We need a long-travel linear motor stage for our laser machining and inspection machines. It bolts to the machine's granite and carries wafers or panels under a fixed head. A typical job scans 450 mm at a steady 1 m/s with 20 kg on the table, accelerating at 10 m/s², back and forth all shift. Any ripple in speed shows up as stripes on the work. Some customers will load 170 kg and move it at up to 0.5 m/s. We'll build about 60 a year. It's a premium product, so smooth motion and uptime come before price.

Space on the granite is 1,250 mm along the travel by 850 mm across, moving leads included, and the table top may be 140 mm up at most. Keep it under 160 kg. The granite has M8 inserts in two rows 525 mm apart, every 125 mm. Existing payloads use M6 in squares of 50 to 200 mm on a 25 mm grid, six M5 on a 174 mm circle, six M6 on a 250 mm circle, or M8 on a 250 mm square or a 525 x 250 mm rectangle. Our controller has a 330 V bus, gives 6 A rms continuously and more for short peaks, and splits each period of a 1 V sine/cosine scale into 400. We need steps of 0.1 µm. It takes a 9W4 plug for the motor and 15-pin D-subs for the encoder and Hall signals. Clean dry air at 3 bar is available.

Laser dust falls on everything, so we want IP50. Technicians must be able to clean and grease the inside without unbolting the payload; the machine opens at one end for that. If the control fails at the speeds above, the carriage must stop without metal hitting metal. The stage ships by truck without payload, and the carriage has to stay put through 3 g knocks.

## Design

**What the scan asks of the motor**

At 10 m/s², reaching 1 m/s takes 50 mm. The 450 mm scan therefore needs 550 mm. I choose 600 mm of travel, which leaves 25 mm at each end for settling.

I estimate the moving mass at 22 kg, mostly saddle and table. With 20 kg on top, acceleration takes 42 × 10 = 420 N. Each pass has 0.2 s of acceleration and braking in 0.65 s, so the effective thrust is 420 × √(0.2/0.65) = 233 N.

The heavy case is mainly weight: 170 kg is 1,670 N on the table. For the bumpers, the two cases are close: 42 kg at 1 m/s is 21 J, and 192 kg at 0.5 m/s is 24 J.

**A motor without ripple, lying flat**

An iron-core motor gives more thrust for its size, but it cogs and pulls hard on the guides. Cogging would print stripes, so the coils have no iron. They ride between two rows of magnets in a steel U.

A standing U is the usual way to keep such a motor narrow. Here the 138 mm coil, the 16 mm base floor and a 15 mm table would already make 169 mm, over the 140 mm limit. The U lies on its side instead and takes 52 mm of height.

Each of three track sections has eight poles at 42 mm pitch. The slot is 14 mm high and the potted coil blade 12 mm, leaving 1 mm of air on each side. The 12 mm yokes keep that slot open against up to 5 kN of magnet attraction per section, each bending about 0.15 mm.

Six coils of 156 turns make three phases. With an estimated 0.64 T in the slot, one coil gives 2 × 156 × 0.1 m × 0.64 T × 0.85 = 17 N/A, the last factor allowing for the winding's width. Two coils per phase and three phases give 17 × 2 × 1.5 × √2 = 72 N per ampere rms. The scan then needs about 3.2 A. I aim for a rating of 393 N at 5 A, and 472 N at 6 A with cooling air. That is above the hand sum and must be proved on a force gauge.

**Keeping dust out while the table moves**

Bellows would seal the top, but they push back by an amount that changes along the travel. A slot in a top cover would catch falling dust. I use a fixed cover that passes through the carriage: the saddle runs below it, the table above it, and two ears join them round its edges.

The remaining slots are at the sides, below the table. A standing polyester band, 25 mm wide, closes each one. Crowned rollers on the carriage lift the band round the ear and lay it back. The saddle fills the slot there, 0.7 mm above the base's lip and 0.8 mm below the tape on the cover's ribs.

The cover spans 1,080 mm between its end screws. A plain 3 mm sheet would sag about 9 mm with its ends free to tilt and nearly 2 mm with them held. With a 0.8 mm gap below, it would rub either way. Five ribs bring the section to 11.7 mm deep. The sag becomes 0.6 mm with free ends and 0.1 mm with held ends. The screwed ends lie somewhere between. Slippery tape under the ribs takes the contact if someone leans on the cover.

The rear end plate has a deeper seat. With six screws out, the cover slides out to the rear under the loaded table.

**Guides, base and measurement**

Two size 25 profile rails stand 410 mm apart, with four preloaded blocks. One rail lies against a milled shoulder and the other is set parallel to it.

The base is a milled trough of 6061 aluminium. Its section of about 17,100 mm² over 1.06 m weighs 49 kg before pocketing. Steel would add some 90 kg and break the mass limit.

A steel tape scale with a 20 µm period gives steps of 0.05 µm when split into 400. Three Hall latches beyond the last coil tell the controller how to start the motor.

**Thrust path and hard stops**

Thrust passes from the coils through epoxy into a closed groove in an aluminium bar, then through a dowel to the saddle and through two more to the table. At the motor's intended peak of 2,830 N, one 8 mm dowel sees 2,830/50.3 = 56 MPa in shear.

Limit sensors act 2 mm beyond the working travel. Polyurethane bumpers are met 3 mm later and yield up to 9 mm. At an estimated 5 kN each, a pair absorbs 2 × ½ × 5,000 × 0.009 = 45 J.

**Leads that don't drag**

An energy chain of 63 mm radius standing upright would be 2 × 63 + 18 = 144 mm high, above the limit. It lies on its side in a tray along one flank, towed by a cranked arm. It allows 338 mm each way from mid-travel; the squeezed bumpers stop the carriage at 314 mm. Clamps, grommet and chain all open, so the leads go in with their plugs fitted.

**Making 60 a year**

Dies would not pay at this volume. Base, saddle, table, cover and end plates are milled and anodised. Pocket corners are therefore round, and the saddle and cover are stress-relieved before their finishing cuts. Yokes are laser-cut and ground. Tray, tow arm and transport brackets are laser-cut and bent. Rollers and bumper posts are turned. The coils are wound, then cast in epoxy under vacuum. The lead duct, with its curved grooves, is printed in nylon powder.

Rails, blocks, magnets, scale, read head, bearings, bumpers, chain, plugs and screws are bought.

**Order of assembly**

Rails and blocks go on the base first, then the closed magnet sections and the scale. The saddle is fitted on the bench with coil unit, read head, leads and rollers, and slides into the slot as one unit. Bands, end plates and side covers follow, then the table. The cover slides in from the rear. Tray, tow arm and chain come last, and the transport brackets go on for shipping.

**Check against the brief**

- 450 mm at 1 m/s with 20 kg: travel met, 550 mm needed and 600 mm available. Thrust to be tested; 233 N needed against 360 N by hand sum at 5 A.
- Smooth speed: no cogging by design; ripple to be tested.
- All-shift running: not shown. 0.55 m every 0.65 s is 24 km in eight hours; guide, band, chain and lead life must be worked out for it.
- 170 kg: met for the table's strength and its gap to the cover. The gap between cover and saddle is to be tested: 0.2 to 0.7 mm is left after the cover's sag, and the load bows the saddle up slightly. The 15 mm table spans 544 mm between its screw rows. A central point load gives about 20 MPa, against a yield of at least 240 MPa, and 0.9 mm of sag, or 1.6 mm at a long edge, over a 3 mm gap. Speed met: 360/192 = 1.9 m/s² reaches 0.5 m/s in 67 mm.
- Space: met, 1,100 of 1,250 mm long, about 745 of 850 mm wide with the tray, 120 of 140 mm high.
- Mass: met, 139 of 160 kg estimated with the chain and tray.
- Granite and payload holes: met; the bolt rows are 525 mm apart on the 125 mm pitch, and all the listed patterns are there.
- Controller and plugs: met, 3.2 of 6 A, with a 9W4 and two 15-pin D-subs.
- 0.1 µm steps: met, 0.05 µm.
- IP50: to be tested, with purge air on.
- Service under the payload: met; the cover must rise 0.5 mm to slide and has 1.4 mm under the sagging table.
- Stop after a control fault: to be tested; 24 J against an estimated 45 J. A motor still pushing at its peak adds 2,830 × 0.009 = 25 J, which is too much, so a fault must also cut its power.
- 3 g in transport: to be tested. Each of two brackets takes 22 × 9.81 × 3/2 = 324 N, about 110 MPa in its upright and up to 184 MPa in its arm; the steel yields at 235 MPa.
- Cost: not costed.

These weak spots stay open. The table sags under a heavy point load, so such payloads need a stiff plate of their own. The cover's sag must be measured on the first unit. The bumpers don't cover every load at full speed, so the controller must limit speed by load. Purge air costs an estimated 150 l/min, about all that 4.5 m of hose with a 4 mm bore lets through. Without power the carriage slides freely; the buyer must be asked whether it needs a brake.

design.py (build123d, millimetres) builds the pieces and their assembly, and ends with product, the parts list, where each made piece names the folder of its shop programs. Its other words: bodies: what moves as one, the first standing still; joins: how the copies of a body hold; joints: a tree, each at 0 in the pose drawn; stops: copies that meet at the end of a range; couples: gears, screws, belts and cables; order: each copy with the way it comes from, and how far; show: about six seconds of the product at work; beside: lies by the product; bends: pressed aside as the other moves; in_place: wound, tied or threaded where it sits; carries: the load of its use; yearly: how many are made in a year; spec: the ratings, loads, sizes and flows of such a product; harnesses: wires and cables with their ends, holds and runs, cut to length. Part 1 of 2:

FILE: design.py
"""Long-travel linear motor stage: 560 wide, 600 travel along y, ironless motor, side-sealed."""
from math import acos, cos, pi, radians, sin, tan

from build123d import *


def quad(*points):
    """Each point in all four quadrants."""
    return sorted({(i * x, j * y) for x, y in points for i in (-1, 1) for j in (-1, 1)})


def row(n, pitch):
    """n places about zero."""
    return [(k - (n - 1) / 2) * pitch for k in range(n)]


def ring(n, d):
    """n places on a circle."""
    return [(d / 2 * cos(radians(360 * k / n)), d / 2 * sin(radians(360 * k / n))) for k in range(n)]


# Metric screws: pitch, clearance hole, counterbore and its depth, head, key
G18 = 9.728  # pipe thread G1/8
PITCH = {3: 0.5, 4: 0.7, 5: 0.8, 6: 1, 8: 1.25, G18: 0.907}
CLEAR = {3: 3.4, 4: 4.5, 5: 5.5, 6: 6.6}
CBORE = {3: (6.5, 3.5), 4: (8, 5), 5: (10, 7), 6: (11, 6)}
HEAD = {3: 5.5, 4: 7, 5: 8.5, 6: 10}
KEY = {3: 2.5, 4: 3, 5: 4, 6: 5}

# Depths of blind threads
RAIL_TAP, END_TAP, BAR_TAP, STUD_TAP, PLUG_TAP = 16, 14, 15, 12, 8  # M6
EAR_TAP, AIR_TAP = 10, 8  # M5 and G1/8
M4_TAP, BRACKET_TAP, SIDE_TAP, BOARD_TAP, PANEL_TAP = 10, 13, 8, 8, 7  # M4 and M3

# Dowels carry the motor's thrust and place the table: one of each pair stands in a hole, the other in a slot
DOWEL_D, DOWEL_L, DOWEL_PILOT, DOWEL_TIGHT, DOWEL_FIT, DOWEL_SLOT = 8, 20, 7.8, 7.98, 8.03, 11
DOWEL_DEPTH = DOWEL_L / 2

# Envelope and travel
LENGTH, WIDTH, HEIGHT = 1100, 560, 120
EDGE = WIDTH / 2
TRAVEL, TO_LIMIT, TO_BUFFER = 600, 2, 5
STROKE = TRAVEL / 2 + TO_BUFFER
PARKED = 22

# End plates
END_T, END_RECESS = 20, 7
END_Y = LENGTH / 2 - END_T
END_KNEE, END_KNEE_R, END_TOP_X = 43, 25, 254.5
END_SCREWS = [(0, 10)] + [(s * x, z) for x, z in ((110, 20), (218, 20), (262, 41)) for s in (-1, 1)]

# Base
FLANK_Z, FLANK_SLOPE, WALL_Z = 41, 40, 66.5
WALL_TOP_X = EDGE - (WALL_Z - FLANK_Z) / tan(radians(FLANK_SLOPE))
LIP_X, LIP_Z = 246.3, 69.3  # the lip that a band overlaps
FLOOR_Z, STEP_Z, DECK_Z, SHOULDER_Z = 16, 26, 34, 38
FLOOR_X, STEP_X, WALL_X = 102, 135, 236
SEAT_Z, BOLT_X, BOLT_D, BOLT_SEAT_D = 27, 262.5, 9.9, 22.2
BOLT_SLOTS, BOLT_WELLS = quad((BOLT_X, 125), (BOLT_X, 375)), quad((BOLT_X, 250))
BAY_X, BAY_W, BAY_R, BAY_YS = 260.5, 41, 6, row(3, 412.5)
BAY_HOLES = [(s * 270, y + dy) for s in (-1, 1) for y in BAY_YS for dy in row(2, 25)]
NICHE_W, NICHE_Z = 18, 44
BOND_Y, BOND_Z = -500, 20  # earth point on the far flank, clear of the moving leads; bare threads and screw seats bond the other pieces
LUG_T, LUG_L, BARRELS = 0.8, 14, (3.4, 5.6)  # ring terminals of the coil bar and the base
NICHE_X, LOCK_Y, LIFT_STUD_Z, LIFT_STUD_L = 267, 167, 57.5, 30  # a lifting ring's rod goes on a stud by a DIN 6334 coupling nut, 15 across
NICHES = {6: (quad((NICHE_X, LOCK_Y)), 12), 8: (quad((NICHE_X, 300)), 20)}  # threads for transport brackets and lifting studs

# Cover: without its six screws it slides out to the rear, under the table, for greasing, cleaning and tensioning
COVER_X, COVER_Z, COVER_SEAT, COVER_CHAMFER = 252.5, 102, 96, 2
COVER_PLAY = 0.2
COVER_SCREWS = [(x, s * (END_Y + END_T / 2)) for s in (-1, 1) for x in row(3, 215)]
RIB_Z, RIB_Y, RIB_W, SKIN = 90.3, END_Y - 0.5, 30, 3
PANEL_W, PANEL_L, PANEL_R = (2 * LIP_X - 5 * RIB_W) / 4, 2 * (RIB_Y - RIB_W), 10
PANEL_XS, RIB_XS = row(4, PANEL_W + RIB_W), row(5, PANEL_W + RIB_W)
GLIDE_T = 0.5  # tape under each rib, 0.8 above the saddle; the cover sags 0.2, and lands on it if leant on

# Guides: ISO 12090 size 25 profile rails with caged-ball blocks
RAIL_X, RAIL_W, RAIL_H, RAIL_L, RAIL_SEAT = 205, 23, 20, 960, 11
RAIL_YS = row(16, 60)
BLOCK_W, BLOCK_L, BLOCK_H, BLOCK_LIFT, BLOCK_GRID, BLOCK_TAP = 48, 92, 36, 6, 35, 6.5
BLOCK_Y, BLOCK_CBORE = 105, 9  # the grease nipples stand 10 beyond the saddle
BLOCKS = quad((RAIL_X, BLOCK_Y))
BLOCK_DOWELS = [((BLOCK_W + DOWEL_D) / 2 - RAIL_X, y) for y in row(2, 2 * BLOCK_Y)]  # the master rail's blocks lie against them
BLOCK_SCREWS = [(x + i, y + j) for x, y in BLOCKS for i, j in quad((BLOCK_GRID / 2, BLOCK_GRID / 2))]

# Table
TABLE_L, TABLE_T, TABLE_CORNER, GRID = 306, 15, 5, 25
TABLE_Z = HEIGHT - TABLE_T
TABLE_SCREWS = quad((272, 47), (272, 142))
TABLE_DOWELS = [(x, 70) for x in row(2, 530)]
TABLE_TAPS = {  # thread: places, depth
    5: (ring(6, 174), 9),
    6: (quad(*[(GRID * k, GRID * k) for k in range(5)], *[(GRID * (k + 4), GRID * k) for k in (2, 3, 4)]) + ring(6, 250), 9),
    8: (quad((125, 125), (BOLT_X, 125)), 8)}

# Saddle, its ears and the side covers
SADDLE_Z, SADDLE_TOP = DECK_Z + BLOCK_H, 89
EAR_X, SIDE_Z, SIDE_T = 255, 96, 2.28
SIDE_X, SIDE_L, SIDE_H, SIDE_R = EDGE - SIDE_T, TABLE_L - 2 * TABLE_CORNER, SIDE_Z - SADDLE_Z - 0.3, 1
SIDE_YS, SIDE_SCREW_Z = row(2, 284), 86
ACCESSORY_YS, ACCESSORY_Z = (-136, -120, 120, 136), 100.5
ROOM_X, ROOM_Y, ROOM_R, WELL_D, ROOF_Z, NECK_X = 246, 90, 8, 27, 93, 275.3  # roller rooms
LEAD_IN = 1  # chamfer that meets a sagging cover

# Side bands: polyurethane-coated polyester belting at 30 N, which sags 0.3
# A band overlaps the base's lip and the cover's rib; where it is lifted, the saddle fills the slot. No gap is over 0.8
BAND_X, BAND_T, BAND_W = 247, 0.5, 25
BAND_Z = (SADDLE_Z + SADDLE_TOP) / 2
BAND_OUT, BAND_TURN = 276.5, 75  # loop round the ear
ROLLER_D, ROLLER_L, CROWN, CROWN_L, ROLLER_BORE = 24, 24, 0.3, 7, 13
BEARING_D, BEARING_W, BEARING_SEAT = 16, 5, 15.94  # ball bearing 625
AXLE_D, AXLE_L, AXLE_HEAD, AXLE_HEAD_H = 4.97, 16, 9, 4
ROLLER_Z, BEARING_Z = BAND_Z - ROLLER_L / 2, ROOF_Z - AXLE_L
SEAT_L = BEARING_Z + BEARING_W - ROLLER_Z
WRAP_R = (ROLLER_D + BAND_T) / 2
RAMP = (BAND_OUT - BAND_X - 2 * WRAP_R * (1 - cos(radians(BAND_TURN)))) / sin(radians(BAND_TURN))
LAY_Y = 130
LAY_ROLLER = (BAND_X + ROLLER_D / 2, LAY_Y)
LIFT_ROLLER = (BAND_OUT - BAND_T - ROLLER_D / 2, LAY_Y - 2 * WRAP_R * sin(radians(BAND_TURN)) - RAMP * cos(radians(BAND_TURN)))
ROLLERS = quad(LAY_ROLLER, LIFT_ROLLER)

# The bands' narrow tails turn in between lip and rib; a jack screw draws the front one through its loosened clamp
TAIL_W, TAIL_Y = SADDLE_TOP - SADDLE_Z, END_Y - 5
CLAMP_W, CLAMP_T, CLAMP_R, CLAMP_HOLES = 30, 8, 3, (11, 22)
CLAMP_X = BAND_X - BAND_T
CLAMP_SCREWS = [(s * (CLAMP_X - u), BAND_Z) for s in (-1, 1) for u in CLAMP_HOLES]
TAKE_UP, TENSION_X, TENSION_W, TENSION_ZS = 5, 206, 10, row(2, 11)  # take-up each way
JACK_L, DIMPLE, GROOVE_W, GROOVE_DEPTH = 25, 2, 7, 2.5
GROOVE_L, BAND_SLOT = 2 * TAKE_UP + GROOVE_W, CLAMP_HOLES[1] - CLAMP_HOLES[0] + 2 * TAKE_UP + CLEAR[4]
FRONT_TAIL_X, REAR_TAIL_X = TENSION_X - TENSION_W / 2, CLAMP_X - CLAMP_W

# End stops: two buffers yield 9 and take 45 J, the bare carriage at its full 2 m/s
# As on all such stages the controller limits the speed by the load: 1.1 m/s with 50 kg, 0.6 m/s with 200 kg
CRASH = 5000  # newtons on each post
STOP_XS, STOP_Z = row(2, 280), BAND_Z
BUFFER_D, BUFFER_L, STUD_L, POST_D, TOMMY_D = 20, 30, 10, 19.05, 5
RELIEF_D, RELIEF_L = 4.6, 2
POST_L = END_Y - TABLE_L / 2 - STROKE - BUFFER_L
TOMMY_Z = POST_L / 3

# Transport brackets tie the ears' accessory threads to the base's M6 niches at mid-travel, and come off before use
LOCK_T, LOCK_R, LOCK_W, LOCK_ARM = 3.04, 2.5, 17, 14
LOCK_HOLES = [y - LOCK_Y for y in ACCESSORY_YS if y > 0]
LOCK_TOP, LOCK_END, LOCK_TOE = ACCESSORY_Z - NICHE_Z, LOCK_HOLES[0] - LOCK_ARM / 2, EDGE + LOCK_T - NICHE_X

# Magnet track: three U sections of eight poles, 0.64 T in the slot
POLE, POLES, SECTIONS = 42, 8, 3
MAGNET_L, MAGNET_W, MAGNET_T, MOTOR_X = 100, 36, 7, 5
TRACK_X, YOKE_W, YOKE_T, YOKE_L = -100, 158, 12, POLE * POLES - 0.8
SPACER_W, SPACER_H, YOKE_HOLE_X = 31.75, 28, 10
SECTION_YS, YOKE_YS, TRACK_YS = row(SECTIONS, POLE * POLES), row(4, 2 * POLE), row(3, 2 * POLE)
MOTOR_Z = FLOOR_Z + YOKE_T + SPACER_H / 2
UPPER_Z = FLOOR_Z + YOKE_T + SPACER_H
TRACK_SCREWS = [(TRACK_X + YOKE_HOLE_X, y + dy) for y in SECTION_YS for dy in TRACK_YS]
YOKE_DOWELS = [(SPACER_W / 2, y) for y in row(2, 300)]
TRACK_DOWELS = [(TRACK_X + x, y + dy) for y in SECTION_YS for x, dy in YOKE_DOWELS]

# Coil unit: three coils to four poles, two in series a phase, star connected, 79 N/A: 5 A rms, or 6 A with air
PEAK = 2830  # newtons; the two coils of one phase give up to two thirds of it
BLADE_X, BLADE_Y, BLADE_L, BLADE_T, CARRIER_T = -66, -21, 340, 12, 1
BLADE_Z = MOTOR_Z - BLADE_T / 2
COIL_YS, TURNS, WIRE, AMPS = [BLADE_Y + y for y in row(6, POLE * 4 / 3)], 156, (1.4, 0.75), 6  # flat wire, 26 layers of 6
COIL_L, COIL_W, COIL_T, COIL_BUILD, EYE_R = 138, 54, 9, 21, 3
NOSE_X, COIL_Z = MOTOR_X + COIL_L / 2, BLADE_Z + CARRIER_T + COIL_T / 2
BAR_X, BAR_W, BAR_L, BAR_Z = 80, 30, 388, 29
BAR_BACK = BAR_X + BAR_W
TONGUE_W, TONGUE_L, TONGUE_T = 13, 318, 7
BAR_SCREWS = [(BAR_X + 20, y) for y in (-140, -90, -40, 40, 90, 140)]
BAR_DOWELS = [(BAR_X + 20, y) for y in row(2, 230)]
SHIM_T, SHIM_L, SHIM_SLOT = 0.61, 340, 9  # picked from 0.3 to 0.91, to centre the blade in the slot
BAR_TOP = SADDLE_Z - SHIM_T
EARTH_Y, EARTH_Z = -50, 58  # beside the terminal, where a key reaches the screw

# Link board: its tab leaves the bar's back and carries the motor lead's terminal
BOARD_T, LINK_W, LINK_L = 1.6, BAR_X + TONGUE_W - NOSE_X, 310
TAB_X, TAB_Y, TAB_W, PORT_W = 132, -13, 36, 44
TERMINAL_X, TERMINAL_W, TERMINAL_H, TERMINAL_PITCH = 126, 10, 12, 6.35
LINK_AT = (NOSE_X, BLADE_Y, MOTOR_Z - BOARD_T / 2)

# A thermistor for each phase is glued on the copper inside a coil's eye; the three are in series
SENSOR_X, SENSOR_L, SENSOR_W, SENSOR_H, SENSOR_WIRE = 44, 8, 3, 3, 0.6
SENSOR_YS = [y + (COIL_W - SENSOR_W) / 2 - COIL_BUILD for y in COIL_YS[2:5]]
SENSOR_Z, PAD_X, PAD_D, PAD_PITCH = COIL_Z + COIL_T / 2, NOSE_X + 1.8, 2, 3.5

# Cooling: a gallery above and one below the blade, each with a nozzle for each coil in line with its air gap
GALLERY_X, GALLERY_D, GALLERY_ZS, CROSS_Y = BAR_X + 7, 5, [MOTOR_Z + z for z in row(2, 16)], 144
GALLERY_L = BAR_L / 2 + CROSS_Y + GALLERY_D / 2
NOZZLE_D, NOZZLE_ZS = 1, [MOTOR_Z + z for z in row(2, 13.6)]
AIR_Y, AIR_Z, FITTING_L = 22, GALLERY_ZS[1], 17

# Hall board: it reaches into the slot beyond the last coil
BOARD_X, BOARD_L, HALL_YS = 30, 38, row(3, POLE / 3)
BOARD_W, BOARD_Y, BOARD_SEAT = BAR_BACK - BOARD_X, COIL_YS[-1] + POLE * 4 / 3, MOTOR_Z + 2
REBATE_Y = BOARD_Y - BOARD_L / 2 - 2
BOARD_SCREWS = [(BAR_X + 12, BOARD_Y + y) for y in row(2, 24)]

# Encoder
SCALE_X, SCALE_W, SCALE_T, SCALE_L, RIDE = 150, 8, 0.4, 660, 2.1
READER_W, READER_L, READER_H, READER_Y = 14, 35, 10, -135  # at the saddle's end, where a key reaches its screws
LIMIT_L = 20
LIMIT_Y = TRAVEL / 2 + TO_LIMIT + LIMIT_L / 2  # a sensor trips at its magnet's near edge
READER_Z, READER_YS = DECK_Z + SCALE_T + RIDE + READER_H / 2, row(2, 18)
BRACKET_X, BRACKET_T, BRACKET_Z, BRACKET_YS = SCALE_X + READER_W / 2, 12, 37, row(2, 20)
BRACKET_SCREWS = [(BRACKET_X + BRACKET_T / 2, READER_Y + y) for y in BRACKET_YS]

# Lead way through the saddle and the far ear
LEAD_D = 6  # the thickest
LEADS = dict(zip(("encoder", "motor", "air", "hall"), zip(row(4, 9), (4.25, LEAD_D, LEAD_D, 3.3))))  # y, diameter
WINDOW_X, WINDOW_L, WINDOW_W = 146, 60, 90
DUCT_END, DUCT_W, DUCT_Z, DUCT_R = 273, 38, 75, 6
EXIT_W, EXIT_H = 6.5, 8
COMB_X, COMB_W, COMB_L, COMB_H, COMB_R, COMB_YS, COMB_PLAY, SQUEEZE = 185, 12, 56, 13, 3, row(2, 46), 0.3, 0.3
COMB_SEAT = COMB_H - CBORE[3][1]
FAN_OUT = 32  # the motor lead's cores part this far from the clamp, which grips only the jacket
EXIT_Z = TABLE_Z - EXIT_W / 2
RISE_R, HOSE_R, RISE_END = 33, 21, EDGE + 2  # the leads rise in two arcs, under the cover's edge and over the band; the hose takes a tighter crest
HOOD_X, HOOD_KNEE, HOOD_END, HOOD_GAP, LEAD_PLAY = 225, 247.5, DUCT_END - DUCT_R, 0.5, 0.2  # the lead duct passes the cover by 1.3 or more
COMB_SCREWS = [(x, y) for x in (COMB_X, HOOD_X) for y in COMB_YS]
GROMMET_T, GROMMET_L, GROMMET_H, GROMMET_YS, MOUTH, SLIT = 8, 74, 2 * (EXIT_Z - SIDE_Z), row(2, 60), 0.6, 0.85
GROMMET_HOLES = [(y, round(d - 0.19, 1)) for y, d in LEADS.values()]  # tight on the jackets

# P-clips under the saddle keep the signal leads off the scale
CLIP_X, CLIP_T, CLIP_W, CLIP_REACH = 148, 1.2, 8, 9
CLIPS = {"encoder": (4, [-58]), "hall": (3.2, [125, 58])}  # bore, places along y
CLIP_SCREWS = [(CLIP_X - CLIP_REACH, y) for bore, ys in CLIPS.values() for y in ys]

# Energy chain: it lies on its side in a tray along the far flank, far below the table; the motor lead may flex at R60
CHAIN_R, CHAIN_PITCH, CHAIN_H, CHAIN_W, CHAIN_ROOM = 63, 20, 18, 37, (12, 30)
CHEEK_T, PIVOT_D, PIVOT_Y = 1.5, 5, 7
TOWED_LINKS, BEND_LINKS, FIXED_LINKS = 8, 10, 9  # good for 338 each way from mid-travel; the buffers end it at 314
TRAY_T, TRAY_R, TRAY_Y, TRAY_Z, TRAY_H, TRAY_L, LINER_T = SIDE_T, 2.5, 120, 2.5, 39, 750, 0.5
LINER_Z, EDGE_BREAK = TRAY_Z + TRAY_T + LINER_T, 0.25
CHAIN_X, CHAIN_Z = 323, LINER_Z + CHAIN_W / 2  # the towed run's middle
ANCHOR_Y, ANCHOR_L, ANCHOR_T, ANCHOR_ZS = 75, 30, 7.5, row(2, 14)
FIXED_Y = ANCHOR_Y + PARKED + (TOWED_LINKS - FIXED_LINKS) * CHAIN_PITCH
LANES, TOOTH_L, TOOTH_W, TOOTH_T = dict(zip(LEADS, row(4, 8))), 20, 4, 3  # each lead has a lane, and a tooth for its tie at both ends
TOW_X, TRAY_X = CHAIN_X - LEAD_D / 2 - ANCHOR_T, CHAIN_X + 2 * CHAIN_R + LEAD_D / 2 + ANCHOR_T  # the faces that carry the chain's ends
TOW_W, TOW_TOP, TOW_KNEE, TOW_FOOT, FLANGE_X = 84, 107, 92, 9, EDGE + TRAY_T / 2
TOW_Y = ANCHOR_Y + (TOW_W - ANCHOR_L) / 2
TOW_LINE = [(FLANGE_X, TOW_TOP), (FLANGE_X, TOW_KNEE), *[(TOW_X - TRAY_T / 2, z) for z in (TOW_KNEE + EDGE + TRAY_T - TOW_X, TOW_FOOT)]]
TRAY_LINE = [(FLANGE_X, TRAY_H), *[(x, TRAY_Z + TRAY_T / 2) for x in (FLANGE_X, TRAY_X + TRAY_T / 2)], (TRAY_X + TRAY_T / 2, TRAY_H)]
TRAY_SCREWS, TRAY_PINS = ([(EDGE, TRAY_Y + y, 18) for y in ys] for ys in (row(4, 240), row(2, 480)))
TOW_SCREWS, TOW_PINS = ([(EDGE, y, ACCESSORY_Z) for y in ys] for ys in (ACCESSORY_YS[2:], (80, 95)))
PIN_D, PIN_L, PIN_DEPTH, PIN_TIGHT = 3, 8, 4.5, 2.98  # pins set the heights of tray and tow arm, so that the chain lies flat
STANDOFF_D, STANDOFF_L, STANDOFF_SEAT = 4.2, 6, 4
OUTLET_X, OUTLET_Y = 425, TRAY_Y - TRAY_L / 2 + COMB_W  # a second cable clamp takes a pull on the leads where they leave the tray
OUTLET_SCREWS = [(OUTLET_X + x, OUTLET_Y) for x in COMB_YS]

PLUG_Y, PLUG_H, PLUG_XS = -330, 15, {"encoder": 365, "motor": 420, "hall": 485}  # plugs behind the stage
AIR_END, EARTH_END = (456, -389, LEAD_D / 2), (400, -440, 2.1)  # these go on to the machine's air and its earth bar

UP = (Align.CENTER, Align.CENTER, Align.MIN)
DOWN = (Align.CENTER, Align.CENTER, Align.MAX)
FROM_X = (Align.MIN, Align.CENTER, Align.MIN)


def core(m):
    """Tap drill."""
    return round(m - PITCH[m] + 0.01, 1)


def drilled(m, depth):
    """Depth of the tap drill under a blind thread."""
    return depth + 3 * PITCH[m]


def tapped(m, depth):
    """A blind thread at the current locations."""
    Cylinder(m / 2, depth, align=DOWN, mode=Mode.SUBTRACT)
    Cylinder(core(m) / 2, drilled(m, depth), align=DOWN, mode=Mode.SUBTRACT)


def reamed(d):
    """A blind dowel hole at the current locations."""
    Cylinder(d / 2, DOWEL_DEPTH, align=DOWN, mode=Mode.SUBTRACT)
    Cylinder(DOWEL_PILOT / 2, DOWEL_DEPTH + 1, align=DOWN, mode=Mode.SUBTRACT)


def counterbored(m, depth=None):
    """A cap screw's seat at the current locations."""
    CounterBoreHole(CLEAR[m] / 2, CBORE[m][0] / 2, depth or CBORE[m][1])


def level(points, z):
    return [(x, y, z) for x, y in points]


def facing(way, points):
    """Places whose z axis points along way."""
    return [Plane(p, z_dir=way).location for p in points]


def trough():
    """The base's inside section; the master rail at -x lies against its shoulder, the other is set to it."""
    def side(s, shoulder):
        return [(s * x, z) for x, z in ((FLOOR_X, FLOOR_Z), (FLOOR_X, STEP_Z), (STEP_X, STEP_Z), (STEP_X, DECK_Z), (shoulder, DECK_Z),
                                        (shoulder, SHOULDER_Z), (WALL_X, SHOULDER_Z), (WALL_X, LIP_Z))]
    return side(-1, RAIL_X + RAIL_W / 2)[::-1] + side(1, RAIL_X + RAIL_W / 2 + 0.5)


def make_base():
    with BuildPart() as base:
        with BuildSketch(Plane.XZ):
            Polygon((-EDGE, 0), (EDGE, 0), (EDGE, FLANK_Z), (WALL_TOP_X, WALL_Z), (-WALL_TOP_X, WALL_Z), (-EDGE, FLANK_Z), align=None)
            Rectangle(2 * LIP_X, LIP_Z, align=(Align.CENTER, Align.MIN))
            Polygon(*trough(), align=None, mode=Mode.SUBTRACT)
        extrude(amount=END_Y, both=True)
        with BuildSketch(Plane.XY.offset(SEAT_Z)):  # seats of the mounting bolts
            for x, y in BOLT_SLOTS:
                SlotCenterPoint((x * 1.1, y), (x, y), BOLT_SEAT_D)
            with Locations(BOLT_WELLS):
                Circle(BOLT_SEAT_D / 2)
            with Locations([(s * EDGE, y) for s in (-1, 1) for y in BAY_YS]):
                RectangleRounded(2 * (EDGE - BAY_X), BAY_W, BAY_R)
        extrude(amount=WALL_Z, mode=Mode.SUBTRACT)
        with BuildSketch(Plane.XY.offset(NICHE_Z)):
            for x, y in NICHES[6][0] + NICHES[8][0]:
                SlotCenterPoint((x * 1.1, y), (x, y), NICHE_W)
        extrude(amount=WALL_Z, mode=Mode.SUBTRACT)
        with Locations(BOLT_SLOTS + BOLT_WELLS):
            Hole(BOLT_D / 2, SEAT_Z)
        with Locations(BAY_HOLES):
            Hole(CLEAR[6] / 2, SEAT_Z)
        for m, (points, depth) in NICHES.items():
            with Locations(level(points, NICHE_Z)):
                tapped(m, depth)
        with Locations([(s * RAIL_X, y, DECK_Z) for s in (-1, 1) for y in RAIL_YS]):
            tapped(6, RAIL_TAP)
        with Locations(TRACK_SCREWS):
            Hole(3, FLOOR_Z)
        with Locations(level(TRACK_DOWELS, FLOOR_Z)):
            Hole(DOWEL_D / 2, DOWEL_DEPTH)
        for s in (-1, 1):
            with Locations(facing((0, s, 0), [(x, s * END_Y, z) for x, z in END_SCREWS])):
                tapped(6, END_TAP)
        with Locations(facing((1, 0, 0), [(EDGE, BOND_Y, BOND_Z), *TRAY_SCREWS])):
            tapped(4, M4_TAP)
        with Locations(facing((1, 0, 0), TRAY_PINS)):
            Hole(PIN_TIGHT / 2, PIN_DEPTH)
    return base.part


def end_plate(seat):
    """Inner face on y = 0, outer face toward -y; the cover lies on it at the height seat."""
    with BuildPart() as plate:
        with BuildSketch(Plane.XZ) as outline:
            Polygon((-EDGE, 0), (EDGE, 0), (EDGE, END_KNEE), (END_TOP_X, COVER_Z), (-END_TOP_X, COVER_Z), (-EDGE, END_KNEE), align=None)
            fillet(outline.vertices().group_by(Axis.Y)[1], END_KNEE_R)
            with Locations((0, COVER_Z)):
                Rectangle(2 * (COVER_X + COVER_PLAY), 2 * (COVER_Z - COVER_SEAT), mode=Mode.SUBTRACT)
                Rectangle(2 * (LIP_X + COVER_PLAY), 2 * (COVER_Z - seat), mode=Mode.SUBTRACT)
        extrude(amount=END_T)
        with Locations(facing((0, -1, 0), [(x, -END_T, z) for x, z in END_SCREWS])):
            counterbored(6, END_RECESS)
        with Locations([(x, -END_T / 2, seat) for x, y in COVER_SCREWS if y < 0]):
            tapped(4, M4_TAP)
        with Locations(facing((0, 1, 0), [(x, 0, z) for x, z in CLAMP_SCREWS])):
            tapped(4, M4_TAP)
        with Locations(facing((0, 1, 0), [(x, 0, STOP_Z) for x in STOP_XS])):
            tapped(6, STUD_TAP)
    return plate.part


def make_end_plate():
    """The front one; the heads of the tension blocks' screws run in its grooves."""
    blank = end_plate(COVER_SEAT)
    with BuildPart() as plate:
        add(blank)
        with BuildSketch(Plane.XZ):
            with Locations([(s * TENSION_X, BAND_Z + z) for s in (-1, 1) for z in TENSION_ZS]):
                SlotOverall(GROOVE_L, GROOVE_W)
        extrude(amount=GROOVE_DEPTH, mode=Mode.SUBTRACT)
    return plate.part


def make_rear_plate():
    return end_plate(RIB_Z)  # its deeper seat lets the cover's ribs out


def make_cover():
    with BuildPart() as cover:
        with Locations((0, 0, COVER_SEAT)):
            Box(2 * COVER_X, LENGTH, COVER_Z - COVER_SEAT, align=UP)
        chamfer(cover.edges().filter_by(Axis.Y).group_by(Axis.Z)[-1], COVER_CHAMFER)
        with BuildSketch(Plane.XY.offset(RIB_Z)):  # five ribs against sag
            with Locations((0, -RIB_Y)):
                Rectangle(2 * LIP_X, RIB_Y + LENGTH / 2, align=(Align.CENTER, Align.MIN))
        extrude(amount=COVER_SEAT - RIB_Z)
        with BuildSketch(Plane.XY.offset(RIB_Z)):
            with Locations([(x, 0) for x in PANEL_XS]):
                RectangleRounded(PANEL_W, PANEL_L, PANEL_R)
        extrude(amount=COVER_Z - SKIN - RIB_Z, mode=Mode.SUBTRACT)
        with Locations(COVER_SCREWS):
            Hole(CLEAR[4] / 2, COVER_Z)
    return cover.part


def make_table():
    with BuildPart() as table:
        Box(WIDTH, TABLE_L, TABLE_T, align=UP)
        chamfer(table.edges().filter_by(Axis.Z), TABLE_CORNER)
        with Locations(level(TABLE_SCREWS, TABLE_T)):
            counterbored(5)
        for m, (points, depth) in TABLE_TAPS.items():  # M6 on the 25 mm optical table grid
            with Locations(level(points, TABLE_T)):
                tapped(m, depth)
        with Locations(facing((0, 0, -1), level(TABLE_DOWELS[:1], 0))):
            reamed(DOWEL_FIT)
        with BuildSketch():
            with Locations(TABLE_DOWELS[1]):
                SlotOverall(DOWEL_SLOT, DOWEL_FIT)
        extrude(amount=DOWEL_DEPTH, mode=Mode.SUBTRACT)
    return table.part


def make_saddle():
    """Runs under the cover; its ears rise inside the bands' loops and carry the table."""
    with BuildPart() as saddle:
        with Locations((0, 0, SADDLE_Z)):
            Box(WIDTH, TABLE_L, TABLE_Z - SADDLE_Z, align=UP)
        chamfer(saddle.edges().filter_by(Axis.Z), TABLE_CORNER)
        with Locations((0, 0, SADDLE_TOP)):
            Box(2 * EAR_X, TABLE_L, HEIGHT, align=UP, mode=Mode.SUBTRACT)
        with BuildSketch(Plane.XY.offset(SADDLE_Z)):  # the band's way, open below and outside the seal
            with Locations(quad((ROOM_X + 25, (ROOM_Y + LAY_Y) / 2))):
                RectangleRounded(50, LAY_Y - ROOM_Y, ROOM_R)
            with Locations(quad(LAY_ROLLER)):
                Circle(WELL_D / 2)
            with Locations(quad(((ROOM_X + EAR_X) / 2, LAY_Y))):
                Rectangle(EAR_X - ROOM_X, 50)
            with GridLocations(WIDTH, 0, 2, 1):
                Rectangle(2 * (EDGE - NECK_X), 2 * ROOM_Y)
        extrude(amount=ROOF_Z - SADDLE_Z, mode=Mode.SUBTRACT)
        with Locations([(x, 0, SIDE_Z) for x in row(2, WIDTH)]):
            Box(2 * SIDE_T, TABLE_L, HEIGHT, align=DOWN, mode=Mode.SUBTRACT)
        chamfer(saddle.edges().filter_by_position(Axis.Z, SADDLE_TOP, SADDLE_TOP).sort_by(SortBy.LENGTH)[-2:], LEAD_IN)
        with BuildSketch(Plane.XY.offset(DUCT_Z)):  # duct for the leads
            with Locations(((WINDOW_X + DUCT_END) / 2, 0)):
                RectangleRounded(DUCT_END - WINDOW_X, DUCT_W, DUCT_R)
            with Locations((COMB_X, 0), (HOOD_X, 0)):
                RectangleRounded(COMB_W + 2 * COMB_PLAY, COMB_L + 2 * COMB_PLAY, COMB_R)
        extrude(amount=HEIGHT, mode=Mode.SUBTRACT)
        with BuildSketch():
            with Locations((WINDOW_X, 0)):
                RectangleRounded(WINDOW_L, WINDOW_W, DUCT_R)
        extrude(amount=HEIGHT, mode=Mode.SUBTRACT)
        with Locations([(DUCT_END - DUCT_R, y, TABLE_Z - EXIT_H) for y, d in LEADS.values()]):
            Box(20, EXIT_W, EXIT_H, align=FROM_X, mode=Mode.SUBTRACT)
        with Locations(level(BLOCK_SCREWS, SADDLE_TOP)):
            counterbored(6, BLOCK_CBORE)
        with Locations(level(BAR_SCREWS, SADDLE_TOP)):
            counterbored(6)
        with Locations(level(BRACKET_SCREWS, SADDLE_TOP)):
            counterbored(4)
        with Locations(facing((0, 0, -1), level(BAR_DOWELS[:1], SADDLE_Z))):
            reamed(DOWEL_FIT)
        with BuildSketch(Plane.XY.offset(SADDLE_Z)):
            with Locations(BAR_DOWELS[1]):
                SlotOverall(DOWEL_SLOT, DOWEL_FIT, rotation=90)
        extrude(amount=DOWEL_DEPTH, mode=Mode.SUBTRACT)
        with Locations(*facing((0, 0, -1), level(BLOCK_DOWELS, SADDLE_Z)), *level(TABLE_DOWELS, TABLE_Z)):
            reamed(DOWEL_TIGHT)
        with Locations(level(COMB_SCREWS, DUCT_Z)):
            Hole(1.5)
        with Locations(facing((0, 0, -1), level(CLIP_SCREWS, SADDLE_Z))):
            tapped(3, BOARD_TAP)
        with Locations(level(ROLLERS, TABLE_Z)):
            Hole(2, TABLE_Z - ROOF_Z)
        with Locations(level(TABLE_SCREWS, TABLE_Z)):
            tapped(5, EAR_TAP)
        for s in (-1, 1):
            with Locations(facing((s, 0, 0), [(s * EDGE, y, ACCESSORY_Z) for y in ACCESSORY_YS])):
                tapped(4, SIDE_TAP)
            with Locations(facing((s, 0, 0), [(s * SIDE_X, y, SIDE_SCREW_Z) for y in SIDE_YS])):
                tapped(3, PANEL_TAP)
        with Locations(facing((1, 0, 0), [(EDGE, y, ACCESSORY_Z) for y in GROMMET_YS])):
            tapped(4, M4_TAP)
        with Locations(facing((1, 0, 0), TOW_PINS)):
            Hole(PIN_TIGHT / 2, PIN_DEPTH)
    return saddle.part


def make_side_cover():
    """Lies flat: x along the travel, y upward from its lower edge."""
    with BuildPart() as cover:
        with BuildSketch():
            RectangleRounded(SIDE_L, SIDE_H, SIDE_R, align=(Align.CENTER, Align.MIN))
            with Locations([(y, SIDE_SCREW_Z - SADDLE_Z) for y in SIDE_YS]):
                Circle(CLEAR[3] / 2, mode=Mode.SUBTRACT)
        extrude(amount=SIDE_T)
    return cover.part


def band_path():
    """Corners (x, y, radius) of the middle of the band at +x, from its -y tail on."""
    inner, outer, tail_y = BAND_X - BAND_T / 2, BAND_OUT - BAND_T / 2, END_Y - BAND_T / 2
    lead = WRAP_R * tan(radians(BAND_TURN / 2))

    def half(s, tail):
        return [(tail, s * tail_y, 0), (inner, s * tail_y, CLAMP_R + BAND_T / 2),
                (inner, PARKED + s * (LAY_ROLLER[1] - lead), WRAP_R), (outer, PARKED + s * (LIFT_ROLLER[1] + lead), WRAP_R)]
    return half(-1, FRONT_TAIL_X) + half(1, REAR_TAIL_X)[::-1]


def make_band():
    path = band_path()
    with BuildPart() as band:
        with BuildSketch():
            with BuildLine():
                FilletPolyline([(x, y) for x, y, r in path], radius=[r for x, y, r in path[1:-1]])
                offset(amount=BAND_T / 2, side=Side.BOTH)
            make_face()
            with Locations([(x, y) for x, y, r in (path[0], path[-1])]):
                Rectangle(2, 2, align=(Align.MAX, Align.CENTER), mode=Mode.SUBTRACT)
        extrude(amount=BAND_W / 2, both=True)
        with Locations([(BAND_X, y, z) for y in row(2, 2 * TAIL_Y + END_T) for z in row(2, TAIL_W + BAND_W)]):
            Box(WIDTH, END_T, BAND_W, mode=Mode.SUBTRACT)
        with BuildSketch(Plane.XZ):
            with Locations((CLAMP_X - sum(CLAMP_HOLES) / 2, 0)):
                SlotOverall(BAND_SLOT, CLEAR[4])
            with Locations([(TENSION_X, z) for z in TENSION_ZS]):
                Circle(CLEAR[3] / 2)
        extrude(amount=END_Y, mode=Mode.SUBTRACT)
        with Locations(facing((0, 1, 0), [(CLAMP_X - u, END_Y, 0) for u in CLAMP_HOLES])):
            Hole(CLEAR[4] / 2, BAND_T)
    return band.part


def make_band_clamp():
    """The band turns round the edge at the origin and is pinched under z = 0; the jack screw stands in the far end."""
    with BuildPart() as clamp:
        Box(CLAMP_W, TAIL_W, CLAMP_T, align=FROM_X)
        fillet(clamp.edges().filter_by(Axis.Y).group_by(Axis.X)[0].sort_by(Axis.Z)[0], CLAMP_R)
        with Locations([(u, 0) for u in CLAMP_HOLES]):
            Hole(CLEAR[4] / 2)
        with Locations(facing((1, 0, 0), [(CLAMP_W, 0, CLAMP_T / 2)])):
            Hole(CLEAR[4] / 2, DIMPLE)
    return clamp.part


def make_tension_block():
    """The band's end is screwed under z = 0; the jack screw runs along x."""
    with BuildPart() as block:
        Box(TENSION_W, TAIL_W, CLAMP_T, align=UP)
        with Locations([(0, y) for y in TENSION_ZS]):
            Hole(1.5)
        with Locations(facing((1, 0, 0), [(0, 0, CLAMP_T / 2)])):
            Hole(2)
    return block.part


def make_roller():
    """Crowned, so that the band keeps its height."""
    r = ROLLER_D / 2
    with BuildPart() as roller:
        with BuildSketch(Plane.XZ):
            Polygon((BEARING_SEAT / 2, 0), (r - CROWN, 0), (r, CROWN_L), (r, ROLLER_L - CROWN_L), (r - CROWN, ROLLER_L),
                    (ROLLER_BORE / 2, ROLLER_L), (ROLLER_BORE / 2, SEAT_L), (BEARING_SEAT / 2, SEAT_L), align=None)
        revolve(axis=Axis.Z)
    return roller.part


def make_transport_bracket():
    """Lies on its outer face: x along the travel, y upward from the foot's underside."""
    tip = LOCK_TOE + LOCK_W / 2
    with BuildPart() as bracket:
        with BuildSketch(Plane.YZ) as section:
            Polygon((0, 0), (LOCK_TOP, 0), (LOCK_TOP, LOCK_T), (LOCK_T, LOCK_T), (LOCK_T, tip), (0, tip), align=None)
            for corner in (0, LOCK_T):
                fillet(section.vertices().sort_by_distance((corner, corner, 0))[0], LOCK_R + LOCK_T - corner)
        extrude(amount=LOCK_W / 2, both=True)
        with Locations((LOCK_END, LOCK_TOP)):
            Box(LOCK_W / 2 - LOCK_END, LOCK_ARM, LOCK_T, align=FROM_X)
        fillet(bracket.edges().filter_by(Axis.Y).group_by(Axis.Z)[-1], LOCK_W / 2 - 1)
        with Locations([(x, LOCK_TOP) for x in LOCK_HOLES]):
            Hole(CLEAR[4] / 2)
        with Locations(facing((0, 1, 0), [(0, LOCK_T, LOCK_TOE)])):
            Hole(CLEAR[6] / 2, LOCK_T)
    return bracket.part


def make_stop_post():
    """M6 stud below z = 0, M6 thread for the buffer on top, a cross hole to tighten it by."""
    with BuildPart() as post:
        Cylinder(POST_D / 2, POST_L, align=UP)
        Cylinder(3, STUD_L, align=DOWN)
        chamfer(post.edges().filter_by(GeomType.CIRCLE).group_by(Axis.Z)[0], 3 - RELIEF_D / 2)
        with BuildSketch():  # thread relief
            Circle(3)
            Circle(RELIEF_D / 2, mode=Mode.SUBTRACT)
        extrude(amount=-RELIEF_L, mode=Mode.SUBTRACT)
        with Locations((0, 0, POST_L)):
            tapped(6, STUD_TAP)
        with Locations(facing((1, 0, 0), [(0, 0, TOMMY_Z)])):
            Hole(TOMMY_D / 2)
    return post.part


def make_lower_yoke():
    with BuildPart() as yoke:
        Box(YOKE_W, YOKE_L, YOKE_T, align=FROM_X)
        with Locations([(YOKE_HOLE_X, y) for y in YOKE_YS]):
            Hole(3)
        with Locations([(YOKE_HOLE_X, y) for y in TRACK_YS]):
            Hole(CLEAR[6] / 2)
        with BuildSketch():
            with Locations(YOKE_DOWELS[0]):
                Circle(DOWEL_FIT / 2)
            with Locations(YOKE_DOWELS[1]):
                SlotOverall(DOWEL_SLOT, DOWEL_FIT, rotation=90)
        extrude(amount=YOKE_T, mode=Mode.SUBTRACT)
    return yoke.part


def make_upper_yoke():
    with BuildPart() as yoke:
        Box(YOKE_W, YOKE_L, YOKE_T, align=FROM_X)
        with Locations([(YOKE_HOLE_X, y, YOKE_T) for y in YOKE_YS + TRACK_YS]):
            counterbored(6)
    return yoke.part


def make_yoke_spacer():
    with BuildPart() as spacer:
        Box(SPACER_W, YOKE_L, SPACER_H, align=FROM_X)
        with Locations([(YOKE_HOLE_X, y) for y in YOKE_YS + TRACK_YS]):
            Hole(CLEAR[6] / 2)
    return spacer.part


def make_coil():
    with BuildPart() as coil:
        with BuildSketch():
            RectangleRounded(COIL_L, COIL_W, EYE_R + COIL_BUILD)
            RectangleRounded(COIL_L - 2 * COIL_BUILD, COIL_W - 2 * COIL_BUILD, EYE_R, mode=Mode.SUBTRACT)
        extrude(amount=COIL_T / 2, both=True)
    return coil.part


def make_link_board():
    """Joins the coils in star, and them and the thermistors to the terminal on its tab."""
    with BuildPart() as board:
        Box(LINK_W, LINK_L, BOARD_T, align=FROM_X)
        with Locations((0, TAB_Y - BLADE_Y)):
            Box(TAB_X - NOSE_X, TAB_W, BOARD_T, align=FROM_X)
    return board.part


def make_coil_carrier():
    """The coils are glued on this sheet, which places them in the mould."""
    with BuildPart() as sheet:
        Box(BAR_X - BLADE_X, BLADE_L, CARRIER_T, align=FROM_X)
    return sheet.part


def bar_hollow():
    """The bar's hollow: a groove whose closed ends take the thrust, and a port for the link board's tab."""
    with BuildPart() as tongue:
        for y, length, depth in ((BLADE_Y, TONGUE_L, TONGUE_W), (TAB_Y, PORT_W, BAR_W)):
            with BuildSketch(Plane.YZ.offset(BAR_X)):
                with Locations((y, MOTOR_Z)):
                    SlotOverall(length, TONGUE_T)
            extrude(amount=depth)
    return tongue.part


def make_coil_potting():
    """The blade: epoxy cast round the coils and into the bar."""
    coil, thermistor, board, tongue = make_coil(), make_thermistor(), make_link_board(), bar_hollow()
    with BuildPart() as blade:
        with Locations((BLADE_X, BLADE_Y, BLADE_Z + CARRIER_T)):
            Box(BAR_X - BLADE_X, BLADE_L, BLADE_T - CARRIER_T, align=FROM_X)
        add(tongue)
        with Locations([(MOTOR_X, y, COIL_Z) for y in COIL_YS]):
            add(coil, mode=Mode.SUBTRACT)
        with Locations([(SENSOR_X, y, SENSOR_Z) for y in SENSOR_YS]):
            add(thermistor, mode=Mode.SUBTRACT)
        with Locations(LINK_AT):
            add(board, mode=Mode.SUBTRACT)
    return blade.part


def make_coil_bar():
    """Carries the blade; air from its galleries runs along both faces of the blade into the air gaps, then purges the stage."""
    tongue = bar_hollow()
    with BuildPart() as bar:
        with Locations((BAR_X, 0, BAR_Z)):
            Box(BAR_W, BAR_L, BAR_TOP - BAR_Z, align=FROM_X)
        add(tongue, mode=Mode.SUBTRACT)
        with Locations((BAR_X, REBATE_Y, BAR_Z)):
            Box(BAR_W, BAR_L, BOARD_SEAT - BAR_Z, align=(Align.MIN,) * 3, mode=Mode.SUBTRACT)
        with Locations(facing((0, -1, 0), [(GALLERY_X, -BAR_L / 2, z) for z in GALLERY_ZS])):
            Hole(GALLERY_D / 2, GALLERY_L)
            tapped(6, PLUG_TAP)
        with Locations((GALLERY_X, CROSS_Y, BAR_TOP)):  # joins the galleries
            Hole(GALLERY_D / 2, BAR_TOP - GALLERY_ZS[0])
            tapped(6, PLUG_TAP)
        with Locations(facing((-1, 0, 0), [(BAR_X, y, z) for y in COIL_YS for z in NOZZLE_ZS])):
            Hole(NOZZLE_D / 2, GALLERY_X - BAR_X)
        with Locations(facing((1, 0, 0), [(BAR_BACK, AIR_Y, AIR_Z)])):
            Hole(GALLERY_D / 2, BAR_BACK - GALLERY_X)
            tapped(G18, AIR_TAP)
        with Locations(facing((1, 0, 0), [(BAR_BACK, EARTH_Y, EARTH_Z)])):
            tapped(4, M4_TAP)
        with Locations(level(BAR_SCREWS, BAR_TOP)):
            tapped(6, BAR_TAP)
        with Locations(level(BAR_DOWELS, BAR_TOP)):
            reamed(DOWEL_D)
        with Locations(facing((0, 0, -1), level(BOARD_SCREWS, BOARD_SEAT))):
            tapped(3, BOARD_TAP)
    return bar.part


def make_coil_shim():
    """Slotted, so that it is changed with the screws only loosened."""
    with BuildPart() as shim:
        with BuildSketch():
            Rectangle(BAR_W, SHIM_L, align=(Align.MIN, Align.CENTER))
            for x, y in BAR_SCREWS + BAR_DOWELS:
                SlotCenterPoint((0, y), (x - BAR_X, y), SHIM_SLOT, mode=Mode.SUBTRACT)
        extrude(amount=SHIM_T)
    return shim.part


def make_hall_board():
    """Three latches in the middle of the slot, 60 electrical degrees apart; with the middle one inverted they give 120."""
    with BuildPart() as board:
        with BuildSketch():
            Rectangle(BOARD_W, BOARD_L, align=(Align.MIN, Align.CENTER))
            with Locations([(x - BOARD_X, y - BOARD_Y) for x, y in BOARD_SCREWS]):
                Circle(1.6, mode=Mode.SUBTRACT)
        extrude(amount=BOARD_T)
    return board.part


def make_head_bracket():
    with BuildPart() as bracket:
        with Locations((0, 0, BRACKET_Z)):
            Box(BRACKET_T, READER_L, SADDLE_Z - BRACKET_Z, align=FROM_X)
        with Locations([(BRACKET_T / 2, y, SADDLE_Z) for y in BRACKET_YS]):
            tapped(4, BRACKET_TAP)
        with Locations(facing((-1, 0, 0), [(0, y, READER_Z) for y in READER_YS])):
            Hole(1.5)
    return bracket.part


def make_cable_clamp():
    """Squeezes the four leads on to the floor of the saddle's duct, or of the tray."""
    with BuildPart() as comb:
        Box(COMB_W, COMB_L, COMB_H, align=UP)
        fillet(comb.edges().filter_by(Axis.Z), COMB_R)
        for y, d in LEADS.values():
            with Locations((0, y)):
                Box(COMB_W, d, d - SQUEEZE, align=UP, mode=Mode.SUBTRACT)
        with Locations([(0, y, COMB_H) for y in COMB_YS]):
            counterbored(3)
        with Locations([(0, y) for y in COMB_YS]):  # seats for the tray's standoffs
            Hole(CLEAR[4] / 2, STANDOFF_SEAT)
    return comb.part


def rise(d, above=0):
    """The two corners (x, z) of a lead's way from the duct's floor to the exit, or of a line above that way."""
    angle = acos(1 - (EXIT_Z - DUCT_Z - d / 2) / (2 * RISE_R))
    start, half = RISE_END - 2 * RISE_R * sin(angle), tan(angle / 2)
    return [(start + (RISE_R - above) * half, DUCT_Z + d / 2 + above), (RISE_END - (RISE_R + above) * half, EXIT_Z + above)]


def make_lead_duct():
    """Is pressed down over the leads; its grooves set their bends and keep them from the cover's edge."""
    roof = LEAD_D / 2 + LEAD_PLAY
    foot, crest = rise(LEAD_D, roof)
    back, low, high = COMB_X + COMB_W / 2 + HOOD_GAP, SADDLE_TOP - HOOD_GAP, TABLE_Z - HOOD_GAP
    with BuildPart() as duct:
        with BuildSketch(Plane.XZ):
            Polygon((back, DUCT_Z), (HOOD_END, DUCT_Z), (HOOD_END, high), (HOOD_KNEE + high - low, high), (HOOD_KNEE, low), (back, low), align=None)
        extrude(amount=DUCT_W / 2 - COMB_PLAY, both=True)
        with BuildSketch(Plane.XY.offset(DUCT_Z)):
            with Locations((HOOD_X, 0)):
                RectangleRounded(COMB_W, COMB_L, COMB_R)
        extrude(amount=low - DUCT_Z)
        for y, d in LEADS.values():
            with BuildSketch(Plane.XZ.offset(-y)):
                with BuildLine():
                    top = FilletPolyline((back, foot[1]), foot, crest, (RISE_END, crest[1]), radius=[RISE_R - roof, HOSE_R + roof])
                    Polyline(top @ 1, (RISE_END, DUCT_Z), (back, DUCT_Z), top @ 0)
                make_face()
            extrude(amount=d / 2 + LEAD_PLAY, both=True, mode=Mode.SUBTRACT)
        with Locations([(HOOD_X, y, low) for y in COMB_YS]):
            counterbored(3, low - DUCT_Z - COMB_SEAT)
    return duct.part


def make_grommet():
    """Lies flat; grips the leads and keeps them off the edges of ear and table. They snap in through its slits with their plugs on."""
    with BuildPart() as grommet:
        Box(GROMMET_L, GROMMET_H, GROMMET_T, align=UP)
        for y, d in GROMMET_HOLES:
            with Locations((y, 0, GROMMET_T)):
                CounterSinkHole(d / 2, d / 2 + MOUTH, counter_sink_angle=90)
                Box(SLIT * d, GROMMET_H, GROMMET_T, align=(Align.CENTER, Align.MIN, Align.MAX), mode=Mode.SUBTRACT)
        with Locations([(y, ACCESSORY_Z - EXIT_Z) for y in GROMMET_YS]):
            Hole(CLEAR[4] / 2)
    return grommet.part

def bent(line, y, length):
    """Sheet along y, whose middle runs through the corners (x, z) of line, from one upright flange to another."""
    with BuildPart() as sheet:
        with BuildLine(Plane.XZ.offset(-y)) as middle:
            FilletPolyline(line, radius=TRAY_R + TRAY_T / 2)
        with BuildSketch(Plane(middle.line @ 0)):
            Rectangle(TRAY_T, length)
        sweep()
        fillet([sheet.edges().sort_by_distance((x, y + dy, z))[0] for x, z in (line[0], line[-1]) for dy in row(2, length)], TRAY_R)
        chamfer(sheet.edges().filter_by(lambda edge: round(edge.length, 2) not in (TRAY_T, length)), EDGE_BREAK)  # all round the cut rim
    return sheet.part


def make_chain_tray():
    """The chain slides on its floor, and the fixed run lies along its outer wall."""
    channel = bent(TRAY_LINE, TRAY_Y, TRAY_L)
    with BuildPart() as tray:
        add(channel)
        with Locations(facing((-1, 0, 0), TRAY_SCREWS)):
            Hole(CLEAR[4] / 2, TRAY_T)
        with Locations(facing((-1, 0, 0), [(TRAY_X, FIXED_Y, CHAIN_Z + z) for z in ANCHOR_ZS] + TRAY_PINS)):
            Hole(CLEAR[3] / 2, TRAY_T)
        with Locations(OUTLET_SCREWS):
            Hole(STANDOFF_D / 2)
    return tray.part


def make_tow_arm():
    """Tows the chain from the ear's rear accessory threads; the front pair stays free for the transport bracket."""
    strap = bent(TOW_LINE, TOW_Y, TOW_W)
    with BuildPart() as arm:
        add(strap)
        with Locations(facing((-1, 0, 0), TOW_SCREWS)):
            Hole(CLEAR[4] / 2, TRAY_T)
        with Locations(facing((1, 0, 0), [(TOW_X, ANCHOR_Y, CHAIN_Z + z) for z in ANCHOR_ZS] + TOW_PINS)):
            Hole(CLEAR[3] / 2, TRAY_T)
    return arm.part


# Bought parts

def make_rail():
    with BuildPart() as rail:
        with BuildSketch(Plane.XZ):
            Rectangle(RAIL_W, RAIL_H, align=(Align.CENTER, Align.MIN))
            with Locations([(x, RAIL_SEAT) for x in row(2, RAIL_W)]):
                Circle(3, mode=Mode.SUBTRACT)
        extrude(amount=RAIL_L / 2, both=True)
        with Locations([(0, y, RAIL_H) for y in RAIL_YS]):
            CounterBoreHole(3.5, 5.5, RAIL_H - RAIL_SEAT)
    return rail.part


def make_guide_block():
    with BuildPart() as block:
        with BuildSketch(Plane.XZ):
            with Locations((0, BLOCK_LIFT)):
                Rectangle(BLOCK_W, BLOCK_H - BLOCK_LIFT, align=(Align.CENTER, Align.MIN))
            Rectangle(RAIL_W + 0.1, 2 * RAIL_H + 0.1, mode=Mode.SUBTRACT)
            with Locations([(x, RAIL_SEAT) for x in row(2, RAIL_W)]):
                Circle(2.95)
        extrude(amount=BLOCK_L / 2, both=True)
        with Locations(level(quad((BLOCK_GRID / 2, BLOCK_GRID / 2)), BLOCK_H)):
            Hole(3, BLOCK_TAP)
        with Locations(facing((0, 1, 0), [(0, BLOCK_L / 2, BLOCK_H - 6)])):  # grease nipple
            Cylinder(3.5, 12, align=UP)
    return block.part


def slab(x, y, z):
    with BuildPart() as block:
        Box(x, y, z, align=UP)
    return block.part


def make_magnet():
    return slab(MAGNET_L, MAGNET_W, MAGNET_T)


def make_limit_magnet():
    return slab(6, LIMIT_L, 1.5)


def make_scale():
    return slab(SCALE_W, SCALE_L, SCALE_T)


def make_glide_strip():
    return slab(RIB_W, 2 * RIB_Y, GLIDE_T)


def make_thermistor():
    """The bead hangs under z = 0; its twin wire crosses the coil and parts to two pads of the link board."""
    reach, drop = PAD_X - SENSOR_X, SENSOR_Z - MOTOR_Z - BOARD_T / 2
    with BuildPart() as sensor:
        Box(SENSOR_L, SENSOR_W, SENSOR_H, align=DOWN)
        Box(reach, 2 * SENSOR_WIRE, SENSOR_WIRE, align=FROM_X)
        with Locations((reach, 0, SENSOR_WIRE)):
            Box(SENSOR_WIRE, 2 * SENSOR_WIRE, drop + SENSOR_WIRE, align=DOWN)
        with Locations((reach, 0, -drop)):
            Box(PAD_D, PAD_PITCH + PAD_D, SENSOR_WIRE, align=UP)
    return sensor.part


def make_motor_terminal():
    ys = row(5, TERMINAL_PITCH)
    with BuildPart() as terminal:
        Box(TERMINAL_W, 5 * TERMINAL_PITCH, TERMINAL_H, align=UP)
        with Locations(*[(0, y, TERMINAL_H) for y in ys], *facing((1, 0, 0), [(TERMINAL_W / 2, y, 4) for y in ys])):
            Hole(2, 2)
    return terminal.part


def make_bearing_ring(outer, inner):
    with BuildPart() as race:
        Cylinder(outer / 2, BEARING_W, align=UP)
        Hole(inner / 2)
    return race.part


def make_read_head():
    with BuildPart() as head:
        Box(READER_W, READER_L, READER_H)
        with Locations(facing((1, 0, 0), [(0, y, 0) for y in READER_YS])):
            Hole(CLEAR[3] / 2)
    return head.part


def make_buffer():
    with BuildPart() as buffer:
        Cylinder(BUFFER_D / 2, BUFFER_L, align=UP)
        fillet(buffer.edges().group_by(Axis.Z)[-1], 4)
        Cylinder(3, STUD_L, align=DOWN)
    return buffer.part


def make_screw(m, length, button=False):
    """ISO 4762 cap screw, or ISO 7380 button head."""
    d, h, key = (1.9 * m, 0.55 * m, KEY[m] - 0.5) if button else (HEAD[m], m, KEY[m])
    with BuildPart() as screw:
        Cylinder(d / 2, h, align=UP)
        fillet(screw.edges().group_by(Axis.Z)[-1], 0.8 * h if button else m / 10)
        Cylinder(m / 2, length, align=DOWN)
        with BuildSketch(Plane.XY.offset(h)):
            RegularPolygon(key / 2, 6, major_radius=False)
        extrude(amount=-0.55 * h, mode=Mode.SUBTRACT)
    return screw.part


def make_dowel(d=DOWEL_D, length=DOWEL_L):
    with BuildPart() as dowel:
        Cylinder(d / 2, length, align=UP)
        chamfer(dowel.edges().filter_by(GeomType.CIRCLE), d / 10)
    return dowel.part


def make_roller_axle():
    with BuildPart() as axle:
        Cylinder(AXLE_HEAD / 2, AXLE_HEAD_H, align=UP)
        Cylinder(AXLE_D / 2, AXLE_L, align=DOWN)
        Cylinder(2, AXLE_L + 7, align=DOWN)
        with BuildSketch(Plane.XY.offset(AXLE_HEAD_H)):
            RegularPolygon(1.25, 6, major_radius=False)
        extrude(amount=-2.5, mode=Mode.SUBTRACT)
    return axle.part


def make_set_screw(m, length):
    with BuildPart() as screw:
        Cylinder(m / 2, length, align=DOWN)
        with BuildSketch():
            RegularPolygon(m / 4, 6, major_radius=False)
        extrude(amount=-m / 2, mode=Mode.SUBTRACT)
    return screw.part


def make_air_fitting():
    with BuildPart() as fitting:
        with BuildSketch():
            RegularPolygon(6.5, 6, major_radius=False)
        extrude(amount=FITTING_L)
        Cylinder(G18 / 2, 5, align=DOWN)
        with Locations((0, 0, FITTING_L)):
            CounterBoreHole(2, 3, 13)
    return fitting.part


def make_earth_lug(barrel):
    with BuildPart() as lug:
        with BuildSketch():
            Circle(4)
            Rectangle(LUG_L / 2, barrel, align=(Align.MIN, Align.CENTER))
            Circle(2.15, mode=Mode.SUBTRACT)
        extrude(amount=LUG_T)
        with BuildSketch(Plane.YZ.offset(LUG_L / 2)):
            with Locations((0, barrel / 2)):
                Circle(barrel / 2)
                Circle(barrel / 2 - 0.9 * LUG_T, mode=Mode.SUBTRACT)
            Rectangle(barrel / 2, LUG_T / 2, align=(Align.CENTER, Align.MIN))
        extrude(amount=LUG_L / 2)
    return lug.part


def make_earth_washer():
    with BuildPart() as washer:
        Cylinder(4, LUG_T, align=UP)
        Hole(2.15)
    return washer.part
